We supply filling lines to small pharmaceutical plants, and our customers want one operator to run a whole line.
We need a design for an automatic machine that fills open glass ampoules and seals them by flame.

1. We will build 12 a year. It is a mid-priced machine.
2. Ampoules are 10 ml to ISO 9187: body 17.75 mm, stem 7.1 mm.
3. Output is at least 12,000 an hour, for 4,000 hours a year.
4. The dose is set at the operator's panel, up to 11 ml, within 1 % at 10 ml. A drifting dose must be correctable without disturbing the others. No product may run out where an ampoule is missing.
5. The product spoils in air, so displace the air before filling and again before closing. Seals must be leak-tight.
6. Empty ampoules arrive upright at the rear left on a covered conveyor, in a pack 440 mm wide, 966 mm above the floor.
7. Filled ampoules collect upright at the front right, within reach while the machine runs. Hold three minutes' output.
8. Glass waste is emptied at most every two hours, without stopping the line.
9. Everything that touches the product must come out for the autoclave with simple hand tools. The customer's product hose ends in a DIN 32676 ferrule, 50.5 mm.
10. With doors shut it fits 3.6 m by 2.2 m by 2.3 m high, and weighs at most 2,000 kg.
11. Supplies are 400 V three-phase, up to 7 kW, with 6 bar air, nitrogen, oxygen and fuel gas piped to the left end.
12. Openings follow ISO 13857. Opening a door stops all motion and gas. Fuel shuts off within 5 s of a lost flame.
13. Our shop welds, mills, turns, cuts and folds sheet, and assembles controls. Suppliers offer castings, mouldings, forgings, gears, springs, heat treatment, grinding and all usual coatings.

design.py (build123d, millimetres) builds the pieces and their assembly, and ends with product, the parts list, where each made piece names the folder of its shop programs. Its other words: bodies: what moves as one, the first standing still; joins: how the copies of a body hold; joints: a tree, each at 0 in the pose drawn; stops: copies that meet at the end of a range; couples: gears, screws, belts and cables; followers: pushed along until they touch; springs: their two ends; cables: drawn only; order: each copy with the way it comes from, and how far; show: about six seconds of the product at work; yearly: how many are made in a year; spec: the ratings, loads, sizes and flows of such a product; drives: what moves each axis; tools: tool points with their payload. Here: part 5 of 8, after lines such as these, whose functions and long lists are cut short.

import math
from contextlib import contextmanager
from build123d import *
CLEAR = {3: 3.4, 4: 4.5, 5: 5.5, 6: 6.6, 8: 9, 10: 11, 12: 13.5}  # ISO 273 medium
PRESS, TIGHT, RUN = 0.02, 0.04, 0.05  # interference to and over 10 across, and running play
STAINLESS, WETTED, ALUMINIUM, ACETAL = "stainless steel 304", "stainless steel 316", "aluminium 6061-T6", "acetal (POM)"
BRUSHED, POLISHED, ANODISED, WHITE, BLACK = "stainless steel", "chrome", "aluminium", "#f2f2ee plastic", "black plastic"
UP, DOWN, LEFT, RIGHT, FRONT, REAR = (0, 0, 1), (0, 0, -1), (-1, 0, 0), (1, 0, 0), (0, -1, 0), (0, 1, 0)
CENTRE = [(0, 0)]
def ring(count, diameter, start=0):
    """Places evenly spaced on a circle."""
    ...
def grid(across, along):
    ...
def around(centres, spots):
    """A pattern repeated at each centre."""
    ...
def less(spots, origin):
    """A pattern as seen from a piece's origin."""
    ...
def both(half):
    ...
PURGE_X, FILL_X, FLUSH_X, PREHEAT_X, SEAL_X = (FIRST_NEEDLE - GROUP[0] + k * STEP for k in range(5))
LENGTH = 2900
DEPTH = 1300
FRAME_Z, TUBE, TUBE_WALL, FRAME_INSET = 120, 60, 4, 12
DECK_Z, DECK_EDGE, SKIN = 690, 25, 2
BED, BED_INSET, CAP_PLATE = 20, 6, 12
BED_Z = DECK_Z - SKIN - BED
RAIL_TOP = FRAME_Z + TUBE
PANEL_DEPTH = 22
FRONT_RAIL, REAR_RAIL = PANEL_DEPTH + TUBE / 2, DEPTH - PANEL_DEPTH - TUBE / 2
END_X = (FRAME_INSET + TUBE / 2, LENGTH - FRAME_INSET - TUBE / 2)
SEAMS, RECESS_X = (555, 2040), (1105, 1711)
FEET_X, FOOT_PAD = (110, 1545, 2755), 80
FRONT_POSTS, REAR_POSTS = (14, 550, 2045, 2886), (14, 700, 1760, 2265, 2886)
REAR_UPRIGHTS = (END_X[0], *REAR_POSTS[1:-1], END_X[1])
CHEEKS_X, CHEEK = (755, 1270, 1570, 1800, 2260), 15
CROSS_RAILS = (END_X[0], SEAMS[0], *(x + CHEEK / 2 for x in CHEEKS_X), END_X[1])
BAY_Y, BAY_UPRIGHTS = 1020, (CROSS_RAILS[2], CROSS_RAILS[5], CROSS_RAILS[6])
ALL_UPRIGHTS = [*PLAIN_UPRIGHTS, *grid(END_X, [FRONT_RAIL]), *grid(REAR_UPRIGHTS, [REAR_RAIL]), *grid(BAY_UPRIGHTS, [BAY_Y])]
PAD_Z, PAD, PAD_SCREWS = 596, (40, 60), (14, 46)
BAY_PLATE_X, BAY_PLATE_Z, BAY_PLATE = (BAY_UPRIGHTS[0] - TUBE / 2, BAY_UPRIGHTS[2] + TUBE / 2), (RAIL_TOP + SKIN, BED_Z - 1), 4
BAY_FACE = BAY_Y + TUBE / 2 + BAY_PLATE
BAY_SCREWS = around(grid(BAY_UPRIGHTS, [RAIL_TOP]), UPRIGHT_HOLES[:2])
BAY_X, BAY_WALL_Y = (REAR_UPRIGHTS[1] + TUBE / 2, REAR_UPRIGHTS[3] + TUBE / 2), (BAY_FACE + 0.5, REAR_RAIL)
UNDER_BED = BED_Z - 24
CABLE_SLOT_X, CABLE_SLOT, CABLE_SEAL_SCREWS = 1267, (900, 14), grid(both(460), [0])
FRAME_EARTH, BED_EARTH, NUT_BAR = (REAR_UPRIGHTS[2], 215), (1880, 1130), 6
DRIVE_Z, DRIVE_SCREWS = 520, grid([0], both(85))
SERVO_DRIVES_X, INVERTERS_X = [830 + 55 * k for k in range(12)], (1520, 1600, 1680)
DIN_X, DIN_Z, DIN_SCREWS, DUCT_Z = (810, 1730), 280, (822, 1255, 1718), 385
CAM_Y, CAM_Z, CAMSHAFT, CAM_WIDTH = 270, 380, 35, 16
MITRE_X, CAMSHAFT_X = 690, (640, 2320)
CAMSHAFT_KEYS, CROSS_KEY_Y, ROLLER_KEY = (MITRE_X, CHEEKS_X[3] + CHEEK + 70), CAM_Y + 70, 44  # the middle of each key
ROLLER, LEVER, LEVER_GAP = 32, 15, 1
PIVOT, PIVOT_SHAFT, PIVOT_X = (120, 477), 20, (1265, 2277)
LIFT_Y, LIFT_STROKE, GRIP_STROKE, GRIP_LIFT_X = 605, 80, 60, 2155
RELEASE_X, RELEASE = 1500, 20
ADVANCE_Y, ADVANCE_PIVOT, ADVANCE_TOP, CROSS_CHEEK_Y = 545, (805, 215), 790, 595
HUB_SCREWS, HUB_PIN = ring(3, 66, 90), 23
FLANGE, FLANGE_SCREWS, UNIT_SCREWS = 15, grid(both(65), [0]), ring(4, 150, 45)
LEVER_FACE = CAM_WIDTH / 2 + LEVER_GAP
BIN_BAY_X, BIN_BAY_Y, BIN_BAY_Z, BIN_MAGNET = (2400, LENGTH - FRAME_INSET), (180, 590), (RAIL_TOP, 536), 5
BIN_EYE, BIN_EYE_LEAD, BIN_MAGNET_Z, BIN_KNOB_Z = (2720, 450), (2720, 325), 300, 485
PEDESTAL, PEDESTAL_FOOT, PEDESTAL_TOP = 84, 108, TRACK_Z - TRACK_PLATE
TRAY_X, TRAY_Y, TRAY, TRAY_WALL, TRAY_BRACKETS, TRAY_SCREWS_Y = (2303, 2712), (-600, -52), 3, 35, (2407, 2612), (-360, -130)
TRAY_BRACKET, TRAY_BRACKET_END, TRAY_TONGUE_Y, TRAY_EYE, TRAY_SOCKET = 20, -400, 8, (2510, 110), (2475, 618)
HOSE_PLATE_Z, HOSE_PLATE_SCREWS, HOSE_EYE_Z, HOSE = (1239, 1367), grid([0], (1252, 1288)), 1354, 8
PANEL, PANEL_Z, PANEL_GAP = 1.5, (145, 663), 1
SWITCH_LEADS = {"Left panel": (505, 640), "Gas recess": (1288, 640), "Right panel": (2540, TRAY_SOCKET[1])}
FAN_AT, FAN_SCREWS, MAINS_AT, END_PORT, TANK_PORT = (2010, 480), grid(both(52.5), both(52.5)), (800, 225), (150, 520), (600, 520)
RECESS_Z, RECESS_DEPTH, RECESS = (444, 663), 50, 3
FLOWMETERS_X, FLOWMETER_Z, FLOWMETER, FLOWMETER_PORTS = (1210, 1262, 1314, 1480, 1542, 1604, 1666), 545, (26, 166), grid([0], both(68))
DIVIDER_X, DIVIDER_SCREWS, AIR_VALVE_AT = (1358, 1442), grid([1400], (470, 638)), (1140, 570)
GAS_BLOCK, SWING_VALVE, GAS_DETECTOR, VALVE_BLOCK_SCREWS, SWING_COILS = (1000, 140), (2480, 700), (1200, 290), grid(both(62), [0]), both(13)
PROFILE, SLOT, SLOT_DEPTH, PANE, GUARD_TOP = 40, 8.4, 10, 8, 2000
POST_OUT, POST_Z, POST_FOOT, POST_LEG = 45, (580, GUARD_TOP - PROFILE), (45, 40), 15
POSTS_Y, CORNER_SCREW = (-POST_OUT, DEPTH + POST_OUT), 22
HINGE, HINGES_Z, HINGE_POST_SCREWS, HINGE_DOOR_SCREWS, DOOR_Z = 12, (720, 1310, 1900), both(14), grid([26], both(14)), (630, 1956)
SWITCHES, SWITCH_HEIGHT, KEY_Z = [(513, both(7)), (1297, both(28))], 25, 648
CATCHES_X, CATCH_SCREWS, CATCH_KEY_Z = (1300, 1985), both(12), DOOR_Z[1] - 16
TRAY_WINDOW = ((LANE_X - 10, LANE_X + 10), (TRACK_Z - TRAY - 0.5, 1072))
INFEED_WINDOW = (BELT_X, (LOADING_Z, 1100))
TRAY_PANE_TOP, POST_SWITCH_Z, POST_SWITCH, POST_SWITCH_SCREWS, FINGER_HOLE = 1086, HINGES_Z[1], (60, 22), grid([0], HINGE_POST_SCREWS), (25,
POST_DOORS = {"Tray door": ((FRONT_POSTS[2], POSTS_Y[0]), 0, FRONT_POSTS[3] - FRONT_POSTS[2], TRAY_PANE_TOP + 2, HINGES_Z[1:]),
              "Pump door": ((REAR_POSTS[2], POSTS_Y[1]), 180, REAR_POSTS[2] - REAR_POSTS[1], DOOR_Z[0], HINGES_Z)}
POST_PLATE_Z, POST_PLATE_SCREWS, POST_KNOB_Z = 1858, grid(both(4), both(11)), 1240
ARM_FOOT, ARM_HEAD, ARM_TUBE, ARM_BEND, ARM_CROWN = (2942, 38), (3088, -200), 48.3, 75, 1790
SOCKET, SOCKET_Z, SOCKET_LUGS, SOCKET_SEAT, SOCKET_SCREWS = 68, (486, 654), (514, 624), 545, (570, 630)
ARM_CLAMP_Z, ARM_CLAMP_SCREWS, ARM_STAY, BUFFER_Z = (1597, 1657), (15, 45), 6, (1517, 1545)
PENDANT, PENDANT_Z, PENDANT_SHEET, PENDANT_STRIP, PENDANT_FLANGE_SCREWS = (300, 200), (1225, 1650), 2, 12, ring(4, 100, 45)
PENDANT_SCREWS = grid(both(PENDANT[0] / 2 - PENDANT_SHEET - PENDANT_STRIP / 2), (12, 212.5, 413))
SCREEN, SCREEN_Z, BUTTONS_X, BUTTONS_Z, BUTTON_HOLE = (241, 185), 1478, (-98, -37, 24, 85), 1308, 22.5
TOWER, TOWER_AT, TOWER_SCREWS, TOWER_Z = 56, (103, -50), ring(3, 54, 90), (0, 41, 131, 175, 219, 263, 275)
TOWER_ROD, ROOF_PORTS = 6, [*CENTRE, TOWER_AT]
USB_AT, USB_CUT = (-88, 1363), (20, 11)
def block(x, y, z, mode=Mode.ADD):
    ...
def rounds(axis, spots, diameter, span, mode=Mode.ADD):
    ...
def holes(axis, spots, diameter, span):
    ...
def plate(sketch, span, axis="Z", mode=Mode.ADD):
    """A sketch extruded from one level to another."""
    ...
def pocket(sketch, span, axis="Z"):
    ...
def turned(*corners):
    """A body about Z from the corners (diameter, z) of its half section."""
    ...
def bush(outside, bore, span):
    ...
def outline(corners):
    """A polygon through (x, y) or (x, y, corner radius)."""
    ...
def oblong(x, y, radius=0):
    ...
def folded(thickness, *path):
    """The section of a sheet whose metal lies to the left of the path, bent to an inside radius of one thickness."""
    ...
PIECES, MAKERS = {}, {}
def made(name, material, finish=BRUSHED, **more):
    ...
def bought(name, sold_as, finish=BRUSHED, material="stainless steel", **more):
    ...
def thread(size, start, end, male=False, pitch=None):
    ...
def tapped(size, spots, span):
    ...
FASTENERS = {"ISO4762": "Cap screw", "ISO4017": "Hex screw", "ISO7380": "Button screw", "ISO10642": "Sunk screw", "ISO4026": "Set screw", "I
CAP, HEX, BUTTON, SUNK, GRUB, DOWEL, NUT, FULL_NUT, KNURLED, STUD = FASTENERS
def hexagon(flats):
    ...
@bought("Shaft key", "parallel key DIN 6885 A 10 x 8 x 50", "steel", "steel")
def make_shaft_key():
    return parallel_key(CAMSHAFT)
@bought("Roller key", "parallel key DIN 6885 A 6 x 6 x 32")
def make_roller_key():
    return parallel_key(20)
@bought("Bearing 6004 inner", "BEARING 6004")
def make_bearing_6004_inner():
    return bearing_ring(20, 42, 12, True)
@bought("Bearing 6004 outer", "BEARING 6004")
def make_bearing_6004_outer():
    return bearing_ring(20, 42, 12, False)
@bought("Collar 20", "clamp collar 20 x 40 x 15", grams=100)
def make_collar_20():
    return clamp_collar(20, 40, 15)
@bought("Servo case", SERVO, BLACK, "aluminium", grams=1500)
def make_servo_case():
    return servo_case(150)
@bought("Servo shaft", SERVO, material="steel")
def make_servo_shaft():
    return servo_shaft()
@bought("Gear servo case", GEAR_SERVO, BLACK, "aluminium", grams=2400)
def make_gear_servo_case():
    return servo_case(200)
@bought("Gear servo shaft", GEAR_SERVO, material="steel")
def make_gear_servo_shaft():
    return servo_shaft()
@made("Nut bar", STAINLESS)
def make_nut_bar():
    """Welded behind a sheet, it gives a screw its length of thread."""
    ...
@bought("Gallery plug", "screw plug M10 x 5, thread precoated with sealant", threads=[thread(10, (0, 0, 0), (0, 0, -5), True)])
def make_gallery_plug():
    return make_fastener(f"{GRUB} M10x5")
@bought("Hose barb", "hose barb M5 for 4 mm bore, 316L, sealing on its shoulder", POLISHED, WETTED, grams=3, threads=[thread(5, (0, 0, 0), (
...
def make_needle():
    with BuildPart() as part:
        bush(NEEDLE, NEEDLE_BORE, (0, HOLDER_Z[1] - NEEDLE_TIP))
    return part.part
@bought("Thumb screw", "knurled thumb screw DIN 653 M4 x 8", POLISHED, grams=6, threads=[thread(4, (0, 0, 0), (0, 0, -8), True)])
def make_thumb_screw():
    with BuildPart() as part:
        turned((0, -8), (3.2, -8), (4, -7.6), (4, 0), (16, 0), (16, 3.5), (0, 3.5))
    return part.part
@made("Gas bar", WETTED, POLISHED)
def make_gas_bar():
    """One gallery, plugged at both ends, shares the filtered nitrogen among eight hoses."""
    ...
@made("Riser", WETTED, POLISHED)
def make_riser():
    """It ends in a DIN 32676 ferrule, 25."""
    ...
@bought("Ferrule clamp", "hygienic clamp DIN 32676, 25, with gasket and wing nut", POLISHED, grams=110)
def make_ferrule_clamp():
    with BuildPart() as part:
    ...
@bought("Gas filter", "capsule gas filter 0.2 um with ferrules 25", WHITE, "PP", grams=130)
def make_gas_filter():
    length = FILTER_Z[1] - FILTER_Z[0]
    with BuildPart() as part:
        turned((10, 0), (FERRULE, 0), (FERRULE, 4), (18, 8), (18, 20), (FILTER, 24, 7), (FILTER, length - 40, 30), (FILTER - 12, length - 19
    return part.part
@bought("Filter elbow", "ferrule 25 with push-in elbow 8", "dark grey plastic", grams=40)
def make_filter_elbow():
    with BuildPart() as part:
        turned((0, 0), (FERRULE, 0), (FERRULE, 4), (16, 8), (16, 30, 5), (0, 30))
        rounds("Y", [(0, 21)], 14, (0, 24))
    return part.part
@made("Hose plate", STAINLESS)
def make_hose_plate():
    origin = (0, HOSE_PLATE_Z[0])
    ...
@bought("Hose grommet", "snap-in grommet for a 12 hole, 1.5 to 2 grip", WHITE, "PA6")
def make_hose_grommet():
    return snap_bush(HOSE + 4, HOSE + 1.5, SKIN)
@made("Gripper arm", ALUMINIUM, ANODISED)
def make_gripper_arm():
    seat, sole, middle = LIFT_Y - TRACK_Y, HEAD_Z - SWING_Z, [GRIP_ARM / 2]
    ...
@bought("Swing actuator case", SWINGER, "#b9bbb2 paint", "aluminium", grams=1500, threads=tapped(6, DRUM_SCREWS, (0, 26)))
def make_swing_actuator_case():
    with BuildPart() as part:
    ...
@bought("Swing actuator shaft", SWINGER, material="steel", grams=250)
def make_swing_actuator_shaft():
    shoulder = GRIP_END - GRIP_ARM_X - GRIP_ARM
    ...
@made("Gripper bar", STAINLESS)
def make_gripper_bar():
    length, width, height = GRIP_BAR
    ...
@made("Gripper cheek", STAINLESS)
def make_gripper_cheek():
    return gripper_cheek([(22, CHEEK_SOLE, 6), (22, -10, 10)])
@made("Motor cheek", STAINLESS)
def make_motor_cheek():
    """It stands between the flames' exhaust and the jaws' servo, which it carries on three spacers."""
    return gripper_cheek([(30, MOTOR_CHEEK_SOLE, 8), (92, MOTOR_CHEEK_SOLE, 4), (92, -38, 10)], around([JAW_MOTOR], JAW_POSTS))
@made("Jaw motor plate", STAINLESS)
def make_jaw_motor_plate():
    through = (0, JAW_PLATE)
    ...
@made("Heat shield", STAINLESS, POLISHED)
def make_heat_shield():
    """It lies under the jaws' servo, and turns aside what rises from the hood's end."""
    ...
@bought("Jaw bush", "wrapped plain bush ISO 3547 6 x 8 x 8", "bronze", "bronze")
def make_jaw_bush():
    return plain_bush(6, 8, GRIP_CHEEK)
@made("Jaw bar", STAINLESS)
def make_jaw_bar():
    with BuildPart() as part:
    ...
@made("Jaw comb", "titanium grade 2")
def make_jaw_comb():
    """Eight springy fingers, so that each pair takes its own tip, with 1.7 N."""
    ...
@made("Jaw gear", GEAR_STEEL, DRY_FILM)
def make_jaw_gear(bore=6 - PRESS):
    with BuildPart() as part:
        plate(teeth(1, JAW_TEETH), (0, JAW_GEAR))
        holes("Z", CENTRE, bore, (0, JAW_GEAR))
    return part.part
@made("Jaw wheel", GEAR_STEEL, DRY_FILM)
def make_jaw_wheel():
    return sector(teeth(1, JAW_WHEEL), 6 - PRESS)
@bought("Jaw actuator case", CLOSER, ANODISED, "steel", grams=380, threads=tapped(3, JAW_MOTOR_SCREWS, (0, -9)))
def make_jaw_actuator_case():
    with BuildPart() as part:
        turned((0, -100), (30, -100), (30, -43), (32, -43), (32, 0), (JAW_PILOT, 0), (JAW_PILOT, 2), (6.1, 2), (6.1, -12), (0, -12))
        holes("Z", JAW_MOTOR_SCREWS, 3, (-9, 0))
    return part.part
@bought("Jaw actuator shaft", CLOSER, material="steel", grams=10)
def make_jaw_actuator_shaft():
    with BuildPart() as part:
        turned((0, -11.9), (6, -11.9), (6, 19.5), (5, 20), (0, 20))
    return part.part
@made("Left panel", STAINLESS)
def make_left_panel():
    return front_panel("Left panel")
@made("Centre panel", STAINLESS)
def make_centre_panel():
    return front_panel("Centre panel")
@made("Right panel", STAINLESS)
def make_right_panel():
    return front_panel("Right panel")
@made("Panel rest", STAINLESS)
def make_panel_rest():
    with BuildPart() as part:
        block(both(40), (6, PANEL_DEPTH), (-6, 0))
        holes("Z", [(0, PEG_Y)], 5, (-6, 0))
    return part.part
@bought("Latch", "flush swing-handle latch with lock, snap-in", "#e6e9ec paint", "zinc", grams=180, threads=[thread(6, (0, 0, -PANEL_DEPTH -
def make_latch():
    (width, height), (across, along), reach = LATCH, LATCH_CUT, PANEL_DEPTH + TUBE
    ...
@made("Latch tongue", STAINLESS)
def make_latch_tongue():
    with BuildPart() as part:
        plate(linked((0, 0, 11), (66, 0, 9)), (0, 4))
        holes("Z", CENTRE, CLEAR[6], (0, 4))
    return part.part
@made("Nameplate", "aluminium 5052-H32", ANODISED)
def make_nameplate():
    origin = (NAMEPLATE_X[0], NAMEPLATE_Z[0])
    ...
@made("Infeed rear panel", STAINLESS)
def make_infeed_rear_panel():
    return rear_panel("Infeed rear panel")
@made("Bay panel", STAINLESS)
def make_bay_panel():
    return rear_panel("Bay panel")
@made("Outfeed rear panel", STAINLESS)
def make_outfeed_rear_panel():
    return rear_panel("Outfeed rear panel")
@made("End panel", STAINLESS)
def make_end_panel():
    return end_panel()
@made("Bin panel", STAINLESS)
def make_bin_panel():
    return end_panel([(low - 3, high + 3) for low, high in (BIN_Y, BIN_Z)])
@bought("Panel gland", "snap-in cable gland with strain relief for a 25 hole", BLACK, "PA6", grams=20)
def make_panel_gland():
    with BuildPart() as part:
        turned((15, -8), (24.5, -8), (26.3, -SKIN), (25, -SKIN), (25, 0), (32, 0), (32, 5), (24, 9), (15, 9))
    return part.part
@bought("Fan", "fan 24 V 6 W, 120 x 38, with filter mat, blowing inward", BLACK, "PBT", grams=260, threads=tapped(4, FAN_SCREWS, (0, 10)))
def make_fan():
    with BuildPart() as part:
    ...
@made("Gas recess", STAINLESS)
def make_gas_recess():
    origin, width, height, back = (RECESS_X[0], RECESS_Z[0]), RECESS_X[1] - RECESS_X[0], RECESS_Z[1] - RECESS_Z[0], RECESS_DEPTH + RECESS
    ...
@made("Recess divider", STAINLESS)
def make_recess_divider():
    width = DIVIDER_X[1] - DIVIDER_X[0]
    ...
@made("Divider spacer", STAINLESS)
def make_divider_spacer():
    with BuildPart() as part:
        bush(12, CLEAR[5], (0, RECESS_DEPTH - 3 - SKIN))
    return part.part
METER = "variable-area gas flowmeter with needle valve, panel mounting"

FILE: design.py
@bought("Flowmeter body", METER, ANODISED, "aluminium", grams=230, threads=[thread(10, (x, y, 0), (x, y, -14), True) for x, y in FLOWMETER_PORTS])
def make_flowmeter_body():
    (width, height), head = FLOWMETER, (0, 14)
    with BuildPart() as part:
        block(both(width / 2), both(height / 2), (0, 28))
        block(both(width / 2), both(height / 2 - 28), (5, 28), Mode.SUBTRACT)
        rounds("Z", FLOWMETER_PORTS[:1], 14, (28, 42))
        rounds("Y", [head], 24, (height / 2, height / 2 + 4))  # the gland through which its tube is changed
        plate(Pos(*head) * hexagon(17), (height / 2 + 4, height / 2 + 14), "Y")
        rounds("Y", [head], 12, (height / 2 + 14, height / 2 + 22))
        rounds("Z", FLOWMETER_PORTS, 10, (-14, 0))
        holes("Z", FLOWMETER_PORTS, 4, (-14, 10))
    return part.part


@bought("Flowmeter tube", METER, "#5d5754 plastic", "glass", grams=40)
def make_flowmeter_tube():
    with BuildPart() as part:
        plate(outline([(-12, 5), (12, 5), (12, 26, 7), (-12, 26, 7)]), both(FLOWMETER[1] / 2 - 28), "Y")
    return part.part


ARRESTOR = 50


@bought("Flashback arrestor", "flashback arrestor with non-return valve ISO 5175-1, sealed on M10, for hose 6", "brass", "brass", grams=70, threads=tapped(10, CENTRE, (0, 7)))
def make_flashback_arrestor():
    with BuildPart() as part:
        turned((10, 0), (18, 0), (20, 1), (20, ARRESTOR - 14), (8, ARRESTOR - 10), (8, ARRESTOR), (4, ARRESTOR), (4, 7), (10, 7))
    return part.part


@bought("Air valve", "pressure regulator 0 to 10 bar with shut-off, panel mounting by M20", BLACK, "zinc", grams=240, threads=[thread(20, (0, 0, 0), (0, 0, -20), True)])
def make_air_valve():
    with BuildPart() as part:
        turned((6, -20), (20, -20), (20, 0), (48, 0), (48, 12), (30, 14), (30, 22), (40, 22), (40, 40), (34, 44), (0, 44), (0, 10), (6, 10))
        holes("Z", ring(8, 44), 8, (22, 44))
        rounds("Y", [(0, 6)], 10, (-38, -22))
        rounds("X", [(-33, 6)], 5, (0, 44))
        rounds("Y", [(44, 6)], 6, (-37, -22))
    return part.part


@made("Valve tag", "aluminium 5052-H32", "#d8401e paint")
def make_valve_tag():
    with BuildPart() as part:
        plate(outline([(-27, 62, 3), (-27, 15, 3), (-12, -14, 8), (12, -14, 8), (27, 15, 3), (27, 62, 3)]), (0, PANEL))
        holes("Z", CENTRE, 20.5, (0, PANEL))
    return part.part


@bought("Valve block", "block of three double solenoid valves (two seats in series, EN 161 class A) 24 V 4 W, G1/4, normally shut", ANODISED, "aluminium", grams=900)
def make_valve_block():
    with BuildPart() as part:
        block(both(70), both(25), (0, 8))
        block(both(54), both(25), (8, 30))
        rounds("Z", grid((-36, 0, 36), [0]), 30, (30, 70))
        holes("Z", VALVE_BLOCK_SCREWS, CLEAR[5], (0, 8))
    return part.part


@bought("Swing valve", "valve island 24 V 6 W, G1/8, 10 bar, 700 l/min: a 3/2 soft-start and dump valve, and a 5/2 valve with spring return; a throttle silencer in each of the three exhausts", ANODISED, "aluminium", grams=700)
def make_swing_valve():
    """The 5/2 valve fills one side of the vane and vents the other. Without current the dump valve shuts the supply, and vents both."""
    with BuildPart() as part:
        block(both(70), both(25), (0, 8))
        block(both(48), both(25), (8, 30))
        for x in SWING_COILS:
            plate(oblong((x - 11, x + 11), both(15), 3), (30, 60))
        rounds("Z", [(-37, 0), *grid([37], both(12))], 13, (30, 52))
        holes("Z", VALVE_BLOCK_SCREWS, CLEAR[5], (0, 8))
    return part.part


@bought("Gas detector", "detector for fuel gas and excess oxygen 24 V, with relay outputs", "grey plastic", "PC-ABS V0", grams=250)
def make_gas_detector():
    with BuildPart() as part:
        plate(oblong(both(70), both(25), 4), (0, 8))
        plate(oblong(both(50), both(25), 4), (8, 32))
        holes("Z", VALVE_BLOCK_SCREWS, CLEAR[5], (0, 8))
    return part.part


# ----- Guard
def guard_profile(length):
    """An extrusion along Z with a plain face to -Y and a slot for the panes in each other face."""
    half, lip, floor = PROFILE / 2, SLOT / 2, PROFILE / 2 - SLOT_DEPTH
    plate(outline([(-half, -half), (half, -half), (half, -lip), (floor, -lip), (floor, lip), (half, lip), (half, half), (lip, half), (lip, floor),
                   (-lip, floor), (-lip, half), (-half, half), (-half, lip), (-floor, lip), (-floor, -lip), (-half, -lip)]), (0, length))
    for x, y in grid(both(12.5), both(12.5)):
        block((x - 5, x + 5), (y - 5, y + 5), (0, length), Mode.SUBTRACT)


def guard_post(size, heights):
    length = POST_Z[1] - POST_Z[0]
    with BuildPart() as part:
        guard_profile(length)
        for span in ((0, 30), (length - 30, length)):
            holes("Z", CENTRE, 10, span)
        holes("X", [(0, z - POST_Z[0]) for z in heights], size, (-6, PROFILE / 2))
    return part.part


@made("Door post", "aluminium 6063-T6", "#eeeeec paint")
def make_door_post():
    """The holes in its slot take hinges, or a door's switch."""
    return guard_post(5, [z + dz for z in HINGES_Z for dz in HINGE_POST_SCREWS])


@made("Arm post", "aluminium 6063-T6", "#eeeeec paint")
def make_arm_post():
    face = -PROFILE / 2
    with BuildPart() as part:
        add(guard_post(6, [ARM_CLAMP_Z[0] + dz for dz in ARM_CLAMP_SCREWS]))
        holes("X", around([(0, POST_SWITCH_Z - POST_Z[0])], POST_SWITCH_SCREWS), 5, (face, 6))
        holes("Y", around([(0, POST_PLATE_Z - POST_Z[0])], POST_PLATE_SCREWS), 3, (face, face + 15))
        holes("Y", [(0, POST_KNOB_Z - POST_Z[0])], 6, both(PROFILE / 2))
    return part.part


@made("Post plate", STAINLESS, POLISHED)
def make_post_plate():
    with BuildPart() as part:
        plate(oblong(both(18), both(23), 3), (0, SKIN))
        holes("Z", POST_PLATE_SCREWS, CLEAR[3], (0, SKIN))
    return part.part


RAIL_START = FRONT_POSTS[0] - PROFILE / 2


def guard_rail(length, inset, posts=()):
    with BuildPart() as part:
        guard_profile(length)
        holes("Y", grid([0], (inset, length - inset)), 6, (-6, PROFILE / 2))
        if posts:
            holes("X", [(0, x - RAIL_START) for x in posts], CLEAR[10], both(PROFILE / 2))
    return part.part


@made("Front top rail", "aluminium 6063-T6", "#eeeeec paint")
def make_front_top_rail():
    with BuildPart() as part:
        add(guard_rail(LENGTH - 2 * RAIL_START, PROFILE + CORNER_SCREW, FRONT_POSTS))
        holes("Y", [(0, x + dx - RAIL_START) for x in CATCHES_X for dx in CATCH_SCREWS], 5, (-6, PROFILE / 2))
    return part.part


@made("Rear top rail", "aluminium 6063-T6", "#eeeeec paint")
def make_rear_top_rail():
    return guard_rail(LENGTH - 2 * RAIL_START, PROFILE + CORNER_SCREW, REAR_POSTS)


@made("Side top rail", "aluminium 6063-T6", "#eeeeec paint")
def make_side_top_rail():
    return guard_rail(POSTS_Y[1] - POSTS_Y[0] - PROFILE, CORNER_SCREW)


@bought("Corner bracket", "angle bracket 36 x 36 for 40 profile", ANODISED, "aluminium")
def make_corner_bracket():
    with BuildPart() as part:
        plate(outline([(0, 0), (36, 0), (36, 4), (4, 4), (4, 36), (0, 36)]), both(18))
        for axis in "XY":
            holes(axis, [(CORNER_SCREW, 0)], CLEAR[6], (0, 4))
    return part.part


@made("Post foot", STAINLESS)
def make_post_foot():
    """The origin is on the pad's face, level with the foot of the post; the post stands toward +X."""
    width, drop = POST_FOOT
    with BuildPart() as part:
        block((0, POST_OUT + width / 2), both(width / 2), (-drop, 0))
        holes("Z", [(POST_OUT, 0)], CLEAR[10], (-drop, 0))
    return part.part


@made("Post leg", STAINLESS)
def make_post_leg():
    with BuildPart() as part:
        block((0, POST_LEG), both(PROFILE / 2), (0, PAD_Z + PAD[1] - POST_Z[0]))
        holes("X", [(0, PAD_Z + z - POST_Z[0]) for z in PAD_SCREWS], CLEAR[8], (0, POST_LEG))
    return part.part


# Panes and doors are sawn and milled: the laser doesn't cut polycarbonate
PANE_TOP, PANE_IN = POST_Z[1] + SLOT_DEPTH - 0.5, PROFILE / 2 - SLOT_DEPTH + 0.5


def pane(ends, foot, *windows, top=PANE_TOP):
    """It stands in the slots of two posts; the origin is on the first post's axis."""
    with BuildPart() as part:
        block((PANE_IN, ends[1] - ends[0] - PANE_IN), (0, top - foot), both(PANE / 2))
        for x in (0, ends[1] - ends[0]):  # room for the rails that cross above the posts
            block((x - PROFILE / 2 - 1, x + PROFILE / 2 + 1), (POST_Z[1] - 0.5 - foot, PANE_TOP - foot), both(PANE / 2), Mode.SUBTRACT)
        for xs, zs, radius in windows:
            pocket(oblong([x - ends[0] for x in xs], [z - foot for z in zs], radius), both(PANE / 2))
    return part.part


@made("Tray pane", "polycarbonate", "clear")
def make_tray_pane():
    """It stays put round the tray, under the tray door: closed but for the lane's window, and two slots that the tray's brackets fill."""
    slots = [([x + dx for dx in both(TRAY_BRACKET / 2 + 1)], (POST_Z[0] - 20, PEDESTAL_TOP + 2), 1) for x in TRAY_BRACKETS]
    return pane(FRONT_POSTS[2:], POST_Z[0], (*TRAY_WINDOW, 1), *slots, top=TRAY_PANE_TOP)


@made("Side pane", "polycarbonate", "clear")
def make_side_pane():
    return pane(POSTS_Y, DECK_Z)


REAR_PANES = {"Infeed pane": REAR_POSTS[0], "Seal pane": REAR_POSTS[2], "Outfeed pane": REAR_POSTS[3]}


@made("Infeed pane", "polycarbonate", "clear")
def make_infeed_pane():
    return pane(REAR_POSTS[:2], POST_Z[0], (*INFEED_WINDOW, 5))


@made("Seal pane", "polycarbonate", "clear")
def make_seal_pane():
    return pane(REAR_POSTS[2:4], POST_Z[0])


@made("Outfeed pane", "polycarbonate", "clear")
def make_outfeed_pane():
    return pane(REAR_POSTS[3:], POST_Z[0])


HINGE_AT = ((PROFILE + HINGE) / 2, (HINGE - PROFILE) / 2)  # from its post's axis
HINGE_AXES = around(grid(FRONT_POSTS[:2], POSTS_Y[:1]), [HINGE_AT])
DOOR_BACK = HINGE_AXES[0][1] + 2 + PANE


CATCH_KEY_SCREWS = around(grid(CATCHES_X, [CATCH_KEY_Z]), grid(SWITCHES[0][1], [0]))


def door(k):
    """The origin is on the hinges' axis."""
    origin, (x, screws) = (HINGE_AXES[k][0], DOOR_Z[0]), SWITCHES[k]
    with BuildPart() as part:
        plate(oblong((8, FRONT_POSTS[k + 1] - PROFILE / 2 - 2 - origin[0]), (0, DOOR_Z[1] - DOOR_Z[0]), 5), (0, PANE))
        holes("Z", less(around(grid(origin[:1], HINGES_Z), HINGE_DOOR_SCREWS), origin), CLEAR[5], (0, PANE))
        holes("Z", less([(x + dx, KEY_Z) for dx in screws], origin), CLEAR[4], (0, PANE))
        if k:
            holes("Z", less(CATCH_KEY_SCREWS, origin), CLEAR[4], (0, PANE))
    return part.part


@made("Infeed door", "polycarbonate", "clear")
def make_infeed_door():
    return door(0)


@made("Main door", "polycarbonate", "clear")
def make_main_door():
    return door(1)


KEY_INSET, KEY_SCREWS = PROFILE / 2 + POST_SWITCH[1] + 2 + SWITCH_HEIGHT / 2, grid([0], SWITCHES[1][1])


def post_door(name):
    """The origin is on the hinge post's axis."""
    _, _, span, foot, hinges = POST_DOORS[name]
    through, key, edge = (0, PANE), span - KEY_INSET, span - PROFILE / 2 - 8  # the edge clears the switch's screws
    with BuildPart() as part:
        plate(oblong((HINGE_AT[0] + 8, edge), (0, DOOR_Z[1] - foot), 5), through)
        holes("Z", around([(HINGE_AT[0], z - foot) for z in hinges], HINGE_DOOR_SCREWS), CLEAR[5], through)
        holes("Z", around([(key, POST_SWITCH_Z - foot)], KEY_SCREWS), CLEAR[4], through)
        holes("Z", [(key, FINGER_HOLE[1] - foot)], FINGER_HOLE[0], through)
    return part.part


@made("Tray door", "polycarbonate", "clear")
def make_tray_door():
    """It opens over a full tray, on to the outfeed wheel and the lane."""
    return post_door("Tray door")


@made("Pump door", "polycarbonate", "clear")
def make_pump_door():
    """The pumps come out through it."""
    return post_door("Pump door")


DOOR_HINGE = "guard door hinge 50"


@bought("Hinge post leaf", DOOR_HINGE, "#eeeeec paint", "zinc", grams=60)
def make_hinge_post_leaf():
    with BuildPart() as part:
        block((-HINGE / 2, -2), (0, 28), both(25))
        rounds("Z", CENTRE, HINGE, both(25))
        holes("Z", CENTRE, HINGE + 0.2, both(12.5))
        rounds("Z", CENTRE, 6, both(25))
        holes("X", grid([(PROFILE - HINGE) / 2], HINGE_POST_SCREWS), CLEAR[5], (-HINGE / 2, -2))
    return part.part


@bought("Hinge door leaf", DOOR_HINGE, "#eeeeec paint", "zinc", grams=50, threads=[thread(5, (x, 2, z), (x, -2, z)) for x, z in HINGE_DOOR_SCREWS])
def make_hinge_door_leaf():
    with BuildPart() as part:
        block((7, 35), both(2), both(25))
        block((0, 7), both(2), both(12.4))
        rounds("Z", CENTRE, HINGE - 0.2, both(12.4))
        holes("Z", CENTRE, 6 + RUN, both(25))
        holes("Y", HINGE_DOOR_SCREWS, 5, both(2))
    return part.part


@bought("Door catch", "keeper and door stop for a magnetic catch, for 40 profile", "#eeeeec paint", "steel", grams=130)
def make_door_catch():
    """It is screwed to the top rail's back, z = 0, and reaches under the rail to a magnet on the door."""
    with BuildPart() as part:
        block(both(20), (-50, 10), (0, 4))
        block(both(20), (-50, -30), (DOOR_BACK + 12 - POSTS_Y[0] - PROFILE / 2, 0))
        holes("Z", grid(CATCH_SCREWS, [0]), CLEAR[5], (0, 4))
    return part.part

def door_switch(screws, depth):
    with BuildPart() as part:
        plate(oblong(both(1.3 * screws[1] + 3.5), both(SWITCH_HEIGHT / 2), 3), (0, depth))
        holes("Z", grid(screws, [0]), CLEAR[4], (0, 7))
        holes("Z", grid(screws, [0]), 8, (7, depth))
    return part.part


def door_key(screws):
    with BuildPart() as part:
        plate(oblong(both(1.3 * screws[1] + 3.5), both(SWITCH_HEIGHT / 2), 3), (0, 12))
        holes("Z", grid(screws, [0]), 4, (0, 12))
    return part.part


SWITCH = "coded safety switch 24 V with magnetic catch, "


@bought("Narrow switch", SWITCH + "narrow", WHITE, "PBT", grams=40)
def make_narrow_switch():
    return door_switch(SWITCHES[0][1], -DOOR_BACK)


@bought("Wide switch", SWITCH + "wide", WHITE, "PBT", grams=90)
def make_wide_switch():
    return door_switch(SWITCHES[1][1], -DOOR_BACK)


@bought("Narrow key", "coded magnet for a safety switch or catch, narrow", WHITE, "PBT", grams=20, threads=tapped(4, grid(SWITCHES[0][1], [0]), (0, 12)))
def make_narrow_key():
    return door_key(SWITCHES[0][1])


@bought("Wide key", "coded magnet for a safety switch, wide", WHITE, "PBT", grams=40, threads=tapped(4, grid(SWITCHES[1][1], [0]), (0, 12)))
def make_wide_key():
    return door_key(SWITCHES[1][1])


@bought("Post switch", SWITCH + "for the side of a 40 profile", WHITE, "PBT", grams=70)
def make_post_switch():
    """The door shuts against its flank."""
    length, depth = POST_SWITCH
    with BuildPart() as part:
        plate(oblong((-24, PANE / 2), both(length / 2), 3), (0, depth))
        holes("Z", POST_SWITCH_SCREWS, CLEAR[5], (0, 4))
        holes("Z", POST_SWITCH_SCREWS, 10.5, (4, depth))
    return part.part


@bought("Tray socket", "flat junction box 24 V with two plugs, for the lead of the tray's switch", WHITE, "PBT", grams=60)
def make_tray_socket():
    return door_switch(SWITCHES[1][1], SWITCH_HEIGHT)


# ----- Pendant
@made("Socket lug", STAINLESS)
def make_socket_lug():
    with BuildPart() as part:
        block((LENGTH - FRAME_INSET - ARM_FOOT[0], -20), both(8), (0, 12))
        holes("Z", CENTRE, SOCKET, (0, 12))
    return part.part


@made("Arm socket", STAINLESS)
def make_arm_socket():
    height, seat, bore = SOCKET_Z[1] - SOCKET_Z[0], SOCKET_SEAT - SOCKET_Z[0], ARM_TUBE + 0.2
    with BuildPart() as part:
        turned((0, 0), (SOCKET - 2, 0), (SOCKET, 1), (SOCKET, height - 1), (SOCKET - 2, height), (bore + 2, height), (bore, height - 1), (bore, seat), (25, seat), (25, 15), (0, 15))
        holes("Y", [(0, END_PORT[1] - SOCKET_Z[0])], 18, (0, SOCKET))  # the cable's way
        holes("Y", [(0, z - SOCKET_Z[0]) for z in SOCKET_SCREWS], 8, (0, SOCKET))
    return part.part


ARM_REACH = math.dist(ARM_FOOT, ARM_HEAD)
ARM_HEADING = math.degrees(math.atan2(ARM_HEAD[1] - ARM_FOOT[1], ARM_HEAD[0] - ARM_FOOT[0]))


@made("Pendant arm", STAINLESS, POLISHED)
def make_pendant_arm():
    crown = ARM_CROWN - SOCKET_SEAT
    with BuildPart() as part:
        with BuildLine(Plane.XZ) as path:
            FilletPolyline((0, 0), (0, crown), (ARM_REACH, crown), (ARM_REACH, PENDANT_Z[1] - SOCKET_SEAT), radius=ARM_BEND)
        with BuildSketch():
            Circle(ARM_TUBE / 2)
            Circle(ARM_TUBE / 2 - 2, mode=Mode.SUBTRACT)
        sweep(path=path.line)
    return part.part


ARM_CLAMP, STAY_FACE = ARM_CLAMP_Z[1] - ARM_CLAMP_Z[0], FRONT_POSTS[-1] + PROFILE / 2


@made("Arm ring", STAINLESS)
def make_arm_ring():
    with BuildPart() as part:
        bush(2 * (ARM_FOOT[0] - STAY_FACE - ARM_STAY), ARM_TUBE + 0.2, (0, ARM_CLAMP))
    return part.part


@made("Arm stay", STAINLESS)
def make_arm_stay():
    """It ties the ring to the corner post, whose axis is the origin."""
    with BuildPart() as part:
        plate(oblong((-PROFILE / 2, ARM_FOOT[1] - POSTS_Y[0] + 15), (0, ARM_CLAMP), 3), (0, ARM_STAY))
        holes("Z", grid([0], ARM_CLAMP_SCREWS), CLEAR[6], (0, ARM_STAY))
    return part.part


@bought("Buffer ring", "rubber buffer ring 47 x 54 x 28", "black rubber", "rubber EPDM")
def make_buffer_ring():
    with BuildPart() as part:
        bush(54, 47, (0, BUFFER_Z[1] - BUFFER_Z[0]))
    return part.part


@made("Pendant flange", STAINLESS, POLISHED)
def make_pendant_flange():
    with BuildPart() as part:
        turned((ARM_TUBE + 0.2, 0), (150, 0), (150, 9), (144, 12), (ARM_TUBE + 0.2, 12))
        holes("Z", PENDANT_FLANGE_SCREWS, 6, (0, 12))
    return part.part


PENDANT_HEIGHT = PENDANT_Z[1] - PENDANT_Z[0]
PENDANT_PLAN = [(PENDANT[0] / 2, PENDANT_SHEET - PENDANT[1] / 2), (PENDANT[0] / 2, PENDANT[1] / 2), (-PENDANT[0] / 2, PENDANT[1] / 2), (-PENDANT[0] / 2, PENDANT_SHEET - PENDANT[1] / 2)]


@made("Pendant shell", STAINLESS)
def make_pendant_shell():
    with BuildPart() as part:
        plate(folded(PENDANT_SHEET, *PENDANT_PLAN), (PENDANT_SHEET, PENDANT_HEIGHT - PENDANT_SHEET))
    return part.part


def pendant_end():
    plate(outline([PENDANT_PLAN[0], *((*corner, 2 * PENDANT_SHEET) for corner in PENDANT_PLAN[1:3]), PENDANT_PLAN[3]]), (0, PENDANT_SHEET))


@made("Pendant floor", STAINLESS)
def make_pendant_floor():
    with BuildPart() as part:
        pendant_end()
        holes("Z", CENTRE, HOSE + 4, (0, PENDANT_SHEET))  # it drains and vents the box
    return part.part


@made("Pendant roof", STAINLESS)
def make_pendant_roof():
    with BuildPart() as part:
        pendant_end()
        for diameter, spots in ((HOSE + 4, ROOF_PORTS), (CLEAR[6], PENDANT_FLANGE_SCREWS), (CLEAR[4], around([TOWER_AT], TOWER_SCREWS))):
            holes("Z", spots, diameter, (0, PENDANT_SHEET))
    return part.part


@made("Pendant strip", STAINLESS)
def make_pendant_strip():
    with BuildPart() as part:
        block(both(PENDANT_STRIP / 2), (0, PENDANT_STRIP), (PENDANT_SHEET + 1, PENDANT_HEIGHT - PENDANT_SHEET - 1))
        holes("Y", [(0, z) for _, z in PENDANT_SCREWS[:3]], 4, (0, PENDANT_STRIP))
    return part.part


@made("Pendant front", STAINLESS, "#f6f6f6 paint")
def make_pendant_front():
    through, middle = (0, PENDANT_SHEET), SCREEN_Z - PENDANT_Z[0]
    with BuildPart() as part:
        plate(oblong(both(PENDANT[0] / 2), (0, PENDANT_HEIGHT), 3), through)
        pocket(oblong(both(SCREEN[0] / 2 - 7.5), [middle + dz for dz in both(SCREEN[1] / 2 - 7.5)]), through)
        holes("Z", grid(BUTTONS_X, [BUTTONS_Z - PENDANT_Z[0]]), BUTTON_HOLE, through)
        holes("Z", PENDANT_SCREWS, CLEAR[4], through)
        pocket(oblong([USB_AT[0] + dx for dx in both(USB_CUT[0] / 2)], [USB_AT[1] - PENDANT_Z[0] + dz for dz in both(USB_CUT[1] / 2)]), through)
    return part.part


@bought("USB socket", "snap-in USB socket, type A, with a lead to the touch panel", WHITE, "PC-ABS V0", grams=15)
def make_usb_socket():
    x, y = (size / 2 - 0.15 for size in USB_CUT)
    with BuildPart() as part:
        plate(oblong(both(x + 3), both(y + 3), 2), (0, 1.5))
        block(both(x), both(y), (-22, 0))
        plate(outline([(-x - 0.6, -PENDANT_SHEET), (x + 0.6, -PENDANT_SHEET), (x, -8), (-x, -8)]), both(3), "Y")
        block(both(6.25), both(2.55), (-8, 1.5), Mode.SUBTRACT)  # USB type A
    return part.part


TOUCH = "touch panel 10.4 in, 24 V 12 W, with spring clips"


@bought("Touch panel case", TOUCH, "#a9adb5 plastic", "PC-ABS V0", grams=1200)
def make_touch_panel_case():
    x, y = (size / 2 for size in SCREEN)
    with BuildPart() as part:
        plate(oblong(both(x), both(y), 4), (0, 6))
        block(both(x - 8), both(y - 8), (-40, 0))
        plate(outline([(7 - x, -PENDANT_SHEET), (x - 7, -PENDANT_SHEET), (x - 8, -12), (8 - x, -12)]), both(40), "Y")
        block(both(91.5), both(67.5), (4, 6), Mode.SUBTRACT)
    return part.part


@bought("Touch panel glass", TOUCH, "#27508c plastic", "glass", grams=120)
def make_touch_panel_glass():
    with BuildPart() as part:
        block(both(90), both(66), (4, 5.5))
    return part.part


def push_button(*head):
    """IEC 60947-5-1 operator for a 22.5 hole, with its contact block."""
    with BuildPart() as part:
        turned((0, -45), (21, -45), (21, -9), (BUTTON_HOLE + 0.8, -PENDANT_SHEET), (22, -PENDANT_SHEET), (22, 0), (30, 0), (30, 8), *head)
    return part.part


@bought("Selector", "selector switch 22 mm, 24 V, two positions", BLACK, "PA6 V0", grams=50)
def make_selector():
    with BuildPart() as part:
        add(push_button((24, 10), (24, 14), (0, 14)))
        plate(oblong(both(3.5), both(12), 2), (14, 26))
    return part.part


@bought("Start button", "push button 22 mm, 24 V, normally open", "#1f9a55 plastic", "PA6 V0", grams=45)
def make_start_button():
    return push_button((28, 11), (23, 11), (23, 13), (0, 13))


@bought("Stop button", "push button 22 mm, 24 V, normally closed", "#c8202c plastic", "PA6 V0", grams=45)
def make_stop_button():
    return push_button((28, 11), (23, 11), (23, 16), (0, 16))


@bought("Emergency stop", "emergency stop button 22 mm, 40 mushroom, two channels", "#c8202c plastic", "PA6 V0", grams=80)
def make_emergency_stop():
    return push_button((22, 10), (22, 20), (40, 20), (40, 33, 6), (0, 36))


SIGNAL = "signal tower 24 V, three tiers, on a pole"


@bought("Tower foot", SIGNAL, BLACK, "ABS", grams=60, threads=tapped(4, TOWER_SCREWS, (0, 8)))
def make_tower_foot():
    with BuildPart() as part:
        turned((26, 0), (72, 0), (72, 9), (60, 10), (26, 20, 10), (24, TOWER_Z[1]), (10, TOWER_Z[1]), (10, 6), (26, 6))
        holes("Z", TOWER_SCREWS, 4, (0, 8))
    return part.part


@bought("Tower pole", SIGNAL, WHITE, "ABS", grams=110)
def make_tower_pole():
    """With the rod that holds the tiers, and the cap."""
    with BuildPart() as part:
        turned((0, TOWER_Z[1]), (22, TOWER_Z[1]), (22, 96), (TOWER, 108, 8), (TOWER, TOWER_Z[2]), (TOWER_ROD, TOWER_Z[2]),
               (TOWER_ROD, TOWER_Z[5]), (TOWER, TOWER_Z[5]), (TOWER, TOWER_Z[6] - 1), (TOWER - 2, TOWER_Z[6]), (0, TOWER_Z[6]))
    return part.part


def tower_tier(k):
    with BuildPart() as part:
        turned((TOWER_ROD + 1, TOWER_Z[k]), (TOWER, TOWER_Z[k]), (TOWER, TOWER_Z[k + 1] - 1), (TOWER - 2, TOWER_Z[k + 1]), (TOWER_ROD + 1, TOWER_Z[k + 1]))
    return part.part


@bought("Green tier", SIGNAL, "#1e9a3c plastic", "PC", grams=50)
def make_green_tier():
    return tower_tier(2)


@bought("Amber tier", SIGNAL, "#f2c40c plastic", "PC", grams=50)
def make_amber_tier():
    return tower_tier(3)


@bought("Red tier", SIGNAL, "#d41c30 plastic", "PC", grams=50)
def make_red_tier():
    return tower_tier(4)


# ----- Where each copy stands, which body carries it, and the way it comes in
PLACES, BODIES, JOINS, ORDER = {}, {"frame": []}, [], []
STEPS = [ORDER]
ACROSS = {UP: RIGHT, DOWN: RIGHT, RIGHT: REAR, LEFT: FRONT, FRONT: RIGHT, REAR: LEFT}


def at(x, y, z, way=UP, spin=0):
    """A place whose Z points the given way; where that is level, its Y points up."""
    return Plane((x, y, z), ACROSS[way], way).location * Rot(0, 0, spin)


def facing(place):
    return tuple(round(v, 6) for v in Plane(place).z_dir)


def copy_of(piece, place, body):
    PLACES.setdefault(piece, []).append(place)
    name = f"{piece}-{len(PLACES[piece])}"
    BODIES.setdefault(body, []).append(name)
    return name


def step(names, way, travel):
    """way is a direction, or a list of straight moves from the place outward."""
    route = {"path": way} if isinstance(way, list) else way if isinstance(way, dict) else {"from": way, "travel": travel}
    STEPS[-1].append({"put": names, **(route if STEPS[-1] else {})})


def join(how, first, second):
    """Joins copies pair by pair, or all of a list to one copy."""
    first, second = ([names] if isinstance(names, str) else names for names in (first, second))
    JOINS.extend([a, b, how] for a, b in zip(first, second * len(first) if len(second) == 1 else second))


def put(piece, places, way=UP, travel=300, body="frame", **joins):
    """Fits one copy, or a list of them in one step; body may be a list too. A keyword such as weld=names joins them."""
    many = isinstance(places, list)
    places = places if many else [places]
    names = [copy_of(piece, p, b) for p, b in zip(places, body if isinstance(body, list) else [body] * len(places))]
    step(names, way, travel)
    for how, others in joins.items():
        join(how, names, others)
    return names if many else names[0]


def put_unit(place, parts, way=UP, travel=300):
    """Fits the parts of one bought unit together; parts gives the body of each."""
    names = [copy_of(piece, place, body) for piece, body in parts.items()]
    step(names, way, travel)
    return names


def put_bonded(place, parts, way=UP, travel=300):
    """Fits a bought unit whose parts come fast together, each to the one before."""
    names = put_unit(place, dict.fromkeys(parts, "frame"), way, travel)
    join("glue", names[1:], names[:-1])
    return names

def fasten(kind, size, faces, spots=CENTRE, body="frame", travel=None, **joins):
    """Drives fasteners in at the spots of one face or several; a face's Z points at the driver. travel may be a path."""
    faces = faces if isinstance(faces, list) else [faces]
    piece = f"{FASTENERS[kind]} {size}"
    PIECES[piece] = {"bought": f"{kind} {size}", "material": "stainless steel", "finish": BRUSHED}
    length = float(size.split("x")[1]) if "x" in size else 20
    bodies = [b for b in body for _ in spots] if isinstance(body, list) else body
    return put(piece, [face * Pos(*spot) for face in faces for spot in spots], travel if isinstance(travel, list) else facing(faces[0]), travel or length + 8, bodies, **joins)


@contextmanager
def aside(name, way=UP, travel=300):
    """What is put inside is built on the bench first, and then comes in as one."""
    STEPS.append([])
    yield
    steps = STEPS.pop()
    STEPS[-1].append({"group": name, "steps": steps})
    step(["@" + name], way, travel)


def copies(piece, shape):
    return [place * shape for place in PLACES[piece]]


# ----- Frame: TIG welded in a jig, then the feet
RAIL_MIDDLE = FRAME_Z + TUBE / 2
front_rail = put("Long rail", at(FRAME_INSET + SKIN, FRONT_RAIL, RAIL_MIDDLE, RIGHT))
cross_rails = put("Cross rail", [at(x, FRONT_RAIL + TUBE / 2, RAIL_MIDDLE, REAR) for x in CROSS_RAILS], weld=front_rail)
rear_rail = put("Long rail", at(FRAME_INSET + SKIN, REAR_RAIL, RAIL_MIDDLE, RIGHT), REAR)
join("weld", cross_rails, rear_rail)
rail_at = {FRONT_RAIL: front_rail, REAR_RAIL: rear_rail}
for x, way in ((FRAME_INSET + SKIN, LEFT), (LENGTH - FRAME_INSET - SKIN, RIGHT)):
    put("Rail cap", [at(x, y, RAIL_MIDDLE, way) for y in rail_at], way, weld=list(rail_at.values()))
FEET = grid(FEET_X, rail_at)
put("Foot boss", [at(x, y, FRAME_Z) for x, y in FEET], DOWN, 40, weld=[rail_at[y] for _, y in FEET])
upright_spin = {(END_X[0], FRONT_RAIL): 90, (END_X[0], REAR_RAIL): 90}  # their holes face the panels
under = [rail_at.get(y) or cross_rails[CROSS_RAILS.index(x)] for x, y in ALL_UPRIGHTS]
upright_at = dict(zip(ALL_UPRIGHTS, put("Panel upright", [at(*spot, RAIL_TOP, UP, upright_spin.get(spot, 0)) for spot in ALL_UPRIGHTS], weld=under)))
put("Upright cap", [at(x, y, BED_Z - CAP_PLATE) for x, y in upright_at], weld=list(upright_at.values()))
for posts, uprights, rail, way, y in ((FRONT_POSTS, (END_X[0], *SEAMS, END_X[1]), FRONT_RAIL, FRONT, PANEL_DEPTH), (REAR_POSTS, REAR_UPRIGHTS, REAR_RAIL, REAR, DEPTH - PANEL_DEPTH)):
    pads = [at(x, y, PAD_Z + PAD[1] / 2, way) for x in posts]
    put("Post pad", pads, way, weld=[upright_at[x, rail] for x in uprights])
put("Socket lug", [at(*ARM_FOOT, z) for z in SOCKET_LUGS], RIGHT, weld=upright_at[END_X[1], FRONT_RAIL])
join("weld", ["Socket lug-1", "Socket lug-2"], put("Arm socket", at(*ARM_FOOT, SOCKET_Z[0]), RIGHT))
gas_recess = put("Gas recess", at(RECESS_X[0], 0, RECESS_Z[0]), FRONT)
join("weld", [upright_at[x, FRONT_RAIL] for x in (RECESS_X[0] - TUBE / 2, RECESS_X[1] + TUBE / 2)], gas_recess)
put("Nut bar", [at(x, RECESS_DEPTH + RECESS, z, REAR) for x, z in DIVIDER_SCREWS], REAR, 30, weld=gas_recess)
put("Cheek", [at(x, CAM_Y, CAM_Z, RIGHT) for x in CHEEKS_X], weld=cross_rails[2:-1])
join("weld", cross_rails[1:3], put("Cross cheek", at(MITRE_X, CROSS_CHEEK_Y + CHEEK, CAM_Z, FRONT)))
put("Bay floor", at(BAY_X[0], BAY_Y + TUBE / 2, RAIL_TOP), weld=cross_rails[3])
put("Bay wall", [at(x, BAY_WALL_Y[0], RAIL_TOP, RIGHT) for x in BAY_X], weld=[upright_at[REAR_UPRIGHTS[k], REAR_RAIL] for k in (1, 3)])
earth_pad = at(FRAME_EARTH[0], REAR_RAIL - TUBE / 2, FRAME_EARTH[1], FRONT)
put("Nut bar", earth_pad, FRONT, 30, weld=upright_at[FRAME_EARTH[0], REAR_RAIL])
bin_shelf = put("Bin shelf", at(*BIN_BAY_ORIGIN, RAIL_TOP))
join("weld", cross_rails[-2:], bin_shelf)
with aside("bin roof"):
    bin_roof = put("Bin roof", at(*BIN_BAY_ORIGIN, RAIL_TOP))
    put("Nut bar", at(*BIN_EYE, BIN_BAY_Z[1]), UP, 30, weld=bin_roof)
join("weld", bin_shelf, bin_roof)
put("Photo eye", at(*BIN_EYE, BIN_BAY_Z[1] - SKIN, DOWN, 180), DOWN, 30)
fasten(BUTTON, "M5x12", at(*BIN_EYE, BIN_BAY_Z[1] - SKIN - 3, DOWN))
put("Hose grommet", at(*BIN_EYE_LEAD, BIN_BAY_Z[1]), UP, 20, snap=bin_roof)
bin_magnets = put("Stop magnet", [at(BIN_BAY_X[0] + SKIN, BIN_AT[1] + dy, BIN_MAGNET_Z, RIGHT) for dy in both(150)], RIGHT, 20, glue=bin_roof)
put("Earth stud", earth_pad * Pos(0, 0, NUT_BAR), FRONT, 30)
with aside("feet", DOWN, 60):
    put("Levelling foot", [at(x, y, 0) for x, y in FEET])
    fasten(NUT, "M20", [at(x, y, FRAME_Z - 16) for x, y in FEET], travel=70)


# ----- Electrical bay: wired on the bench, and lowered in before the bed
on_bay = lambda x, z, out=0: at(x, BAY_FACE + out, z, REAR)
with aside("electrics", UP, 500):
    put("Mounting plate", at(BAY_PLATE_X[0], BAY_FACE, BAY_PLATE_Z[0], FRONT))
    put("Cable seal", on_bay(CABLE_SLOT_X, UNDER_BED), REAR)
    fasten(BUTTON, "M4x8", on_bay(CABLE_SLOT_X, UNDER_BED, 4), CABLE_SEAL_SCREWS)
    put("Servo drive", [on_bay(x, DRIVE_Z) for x in SERVO_DRIVES_X], REAR)
    put("Inverter", [on_bay(x, DRIVE_Z) for x in INVERTERS_X], REAR)
    fasten(BUTTON, "M4x8", [on_bay(x, DRIVE_Z, 3) for x in (*SERVO_DRIVES_X, *INVERTERS_X)], DRIVE_SCREWS)
    din_rail = put("DIN rail", on_bay(DIN_X[0], DIN_Z) * Rot(0, 0, 180), REAR)
    put("Wiring duct", on_bay(DIN_X[0], DUCT_Z) * Rot(0, 0, 180), REAR)
    fasten(BUTTON, "M4x8", [on_bay(x, z, out) for x in DIN_SCREWS for z, out in ((DIN_Z, 1), (DUCT_Z, 2))])
    for name, xs in RAIL_DEVICES.items():
        put(name, [on_bay(x, DIN_Z) for x in xs], REAR, 30, snap=din_rail)
fasten(BUTTON, "M4x8", [on_bay(x, z) for x, z in BAY_SCREWS])


# ----- Gas panel
on_recess = lambda x, z, out=0: at(x, RECESS_DEPTH - out, z, FRONT)
behind_recess = lambda x, z: at(x, RECESS_DEPTH + RECESS, z, REAR)
for x in FLOWMETERS_X:
    put_bonded(on_recess(x, FLOWMETER_Z), ("Flowmeter body", "Flowmeter tube"), FRONT, 80)
fasten(NUT, "M10", [behind_recess(x, FLOWMETER_Z) for x in FLOWMETERS_X], FLOWMETER_PORTS, travel=14)
put("Hose grommet", on_recess(*SWITCH_LEADS["Gas recess"]), FRONT, 80, snap=gas_recess)
put("Valve tag", on_recess(*AIR_VALVE_AT), FRONT, 80)
put("Air valve", on_recess(*AIR_VALVE_AT, PANEL), FRONT, 80)
fasten(NUT, "M20", behind_recess(*AIR_VALVE_AT))
put("Divider spacer", [on_recess(x, z) for x, z in DIVIDER_SCREWS], FRONT, 80)
put("Recess divider", at(DIVIDER_X[0], 0, RECESS_Z[0]), FRONT, 80)
fasten(CAP, "M5x65", at(0, 3, 0, FRONT), DIVIDER_SCREWS)


# ----- Main drive: both shafts are dressed on the bench and lowered into the cheeks
on_camshaft = lambda x, way=RIGHT: at(x, CAM_Y, CAM_Z, way)
on_cross_shaft = lambda y, way=REAR: at(MITRE_X, y, CAM_Z, way)
ADVANCE_FACE = ADVANCE_Y + LEVER_FACE
on_stud = lambda y: at(ADVANCE_PIVOT[0], y, ADVANCE_PIVOT[1], FRONT)
stud = put("Pivot stud", on_stud(CROSS_CHEEK_Y), FRONT, 30)
with aside("advance lever", FRONT, 80):
    advance_lever = put("Advance lever", on_stud(ADVANCE_FACE + LEVER), body="advance lever")
    put("Lever bush", on_stud(ADVANCE_FACE + (LEVER + LEVER_BUSH) / 2), FRONT, 40, "advance lever", press=advance_lever)
put("Collar 20", on_stud(CROSS_CHEEK_Y - STUD_SHOULDER - LEVER_BUSH - 0.4), FRONT, 40, clamp=stud)


def fit_cam(piece, place, hub, shaft, body, way):
    with aside(f"cam {len(PLACES.get('Cam hub', [])) + 1}", way, 1800):
        put("Cam hub", hub, body=body)
        name = put(piece, place, facing(hub * Rot(180, 0, 0)), 40, body)
        fasten(CAP, "M6x25", hub * Pos(0, 0, -CAM_WIDTH) * Rot(0, 180, 0), HUB_SCREWS, body)
    fasten(DOWEL, "8x55", hub * Pos(0, -27.5, HUB_PIN) * Rot(-90, 0, 0), body=body, travel=70, press=shaft)
    join("press", BODIES[body][-1], f"Cam hub-{len(PLACES['Cam hub'])}")
    return name


def fit_flange_bearing(place, shaft, body, way):
    join("clamp", put_unit(place, {"Flange bearing housing": "frame", "Flange bearing insert": body}, way, 1800)[1], shaft)


with aside("camshaft", UP, 600):
    camshaft = put("Camshaft", on_camshaft(CAMSHAFT_X[0]), body="camshaft")
    put("Shaft key", on_camshaft(CAMSHAFT_KEYS[0]), UP, 30, "camshaft", press=camshaft)
    mitre = put_unit(on_camshaft(CHEEKS_X[0], LEFT), {"Mitre case": "frame", "Mitre input": "camshaft", "Mitre output": "cross shaft"}, LEFT)
    cams = []
    for k, (piece, x, side) in enumerate(CAMS):
        if k in (0, 2):
            fit_flange_bearing(on_camshaft(CHEEKS_X[1 + k // 2] + CHEEK), camshaft, "camshaft", RIGHT)
        if k == 3:
            put("Shaft key", on_camshaft(CAMSHAFT_KEYS[1]), UP, 30, "camshaft", press=camshaft)
            main_motor = put_unit(on_camshaft(CHEEKS_X[3] + CHEEK), {"Main gearmotor case": "frame", "Main gearmotor sleeve": "camshaft"}, RIGHT, 600)
            join("clamp", main_motor[1], camshaft)
        cams.append(fit_cam(piece, on_camshaft(x - CAM_WIDTH / 2), on_camshaft(x + side * CAM_WIDTH / 2, RIGHT if side > 0 else LEFT), camshaft, "camshaft", RIGHT))
    join("clamp", put_unit(on_camshaft(CHEEKS_X[4], LEFT), {"Encoder case": "frame", "Encoder hub": "camshaft"}, RIGHT)[1], camshaft)
    fit_flange_bearing(on_camshaft(CHEEKS_X[4] + CHEEK), camshaft, "camshaft", RIGHT)
    with aside("cross shaft", REAR):
        cross_shaft = put("Cross shaft", on_cross_shaft(CROSS_SHAFT_Y[0]), body="cross shaft", clamp=mitre[2])
        put("Shaft key", on_cross_shaft(CROSS_KEY_Y), UP, 30, "cross shaft", press=cross_shaft)
    advance_cam = fit_cam("Advance cam", on_cross_shaft(ADVANCE_Y + CAM_WIDTH / 2, FRONT), on_cross_shaft(ADVANCE_Y + CAM_WIDTH / 2), cross_shaft, "cross shaft", REAR)
    fit_flange_bearing(on_cross_shaft(CROSS_CHEEK_Y + CHEEK), cross_shaft, "cross shaft", REAR)
fasten(HEX, "M14x30", [on_camshaft(CHEEKS_X[k] + CHEEK + FLANGE) for k in (1, 2, 4)], FLANGE_SCREWS)
fasten(HEX, "M14x30", on_cross_shaft(CROSS_CHEEK_Y + CHEEK + FLANGE), FLANGE_SCREWS)
fasten(CAP, "M10x25", on_camshaft(CHEEKS_X[3] + CHEEK + 12), UNIT_SCREWS[:3], travel=170)
fasten(CAP, "M10x25", on_camshaft(CHEEKS_X[0] - 12, LEFT), UNIT_SCREWS)
fasten(CAP, "M10x25", on_camshaft(CHEEKS_X[4] - 4, LEFT), UNIT_SCREWS[2:3])
advance_rollers = put("Cam follower", [on_stud(ADVANCE_FACE) * Pos(*arm) for arm in (ADVANCE_CAM_ARM, ADVANCE_ARM)], FRONT, 40, "advance lever")
fasten(NUT, "M12x1.5", [on_stud(ADVANCE_FACE + LEVER) * Pos(*arm) * Rot(0, 180, 0) for arm in (ADVANCE_CAM_ARM, ADVANCE_ARM)], body="advance lever", travel=12)
on_pivot = lambda x: at(x, *PIVOT, RIGHT)
LEVERS = {"needle lever": ("Lift lever", FILL_X, LIFT_ARM), "release lever": ("Release lever", RELEASE_X, RELEASE_ARM), "gripper lever": ("Lift lever", GRIP_LIFT_X, LIFT_ARM)}
rollers, collars = {}, []
for body, (piece, x, arm) in LEVERS.items():
    bush_x = x + LEVER_FACE + (LEVER - LEVER_BUSH) / 2
    with aside(body, UP, 400):
        name = put(piece, on_pivot(x + LEVER_FACE), body=body)
        put("Lever bush", on_pivot(bush_x), RIGHT, 40, body, press=name)
        rollers[body] = put("Cam follower", [on_pivot(x + LEVER_FACE) * Pos(*spot) * Rot(0, 180, 0) for spot in (CAM_ARM, arm)], LEFT, 40, body)
        fasten(NUT, "M12x1.5", on_pivot(x + LEVER_FACE + LEVER), (CAM_ARM, arm), body, 20)
    collars += [bush_x - 15.2, bush_x + LEVER_BUSH + 0.2]
collars = put("Collar 20", [on_pivot(x) for x in collars])
join("clamp", collars, put("Pivot shaft", on_pivot(PIVOT_X[0]), RIGHT, 1100))
fasten(GRUB, "M6x10", [at(x + CHEEK / 2, PIVOT[0], PIVOT[1] + PIVOT_SHAFT / 2 + 10) for x in CHEEKS_X[1:]], travel=30)
put("Flashback arrestor", [at(x, RECESS_DEPTH + RECESS + 5, FLOWMETER_Z + FLOWMETER_PORTS[1][1], REAR) for x in FLOWMETERS_X[3:]], REAR, 12)


# ----- The bed comes down with what hangs under it, and the skin covers its screws
LIFT_BODIES = ["needle head", "needle head", "gripper head", "gripper head"]
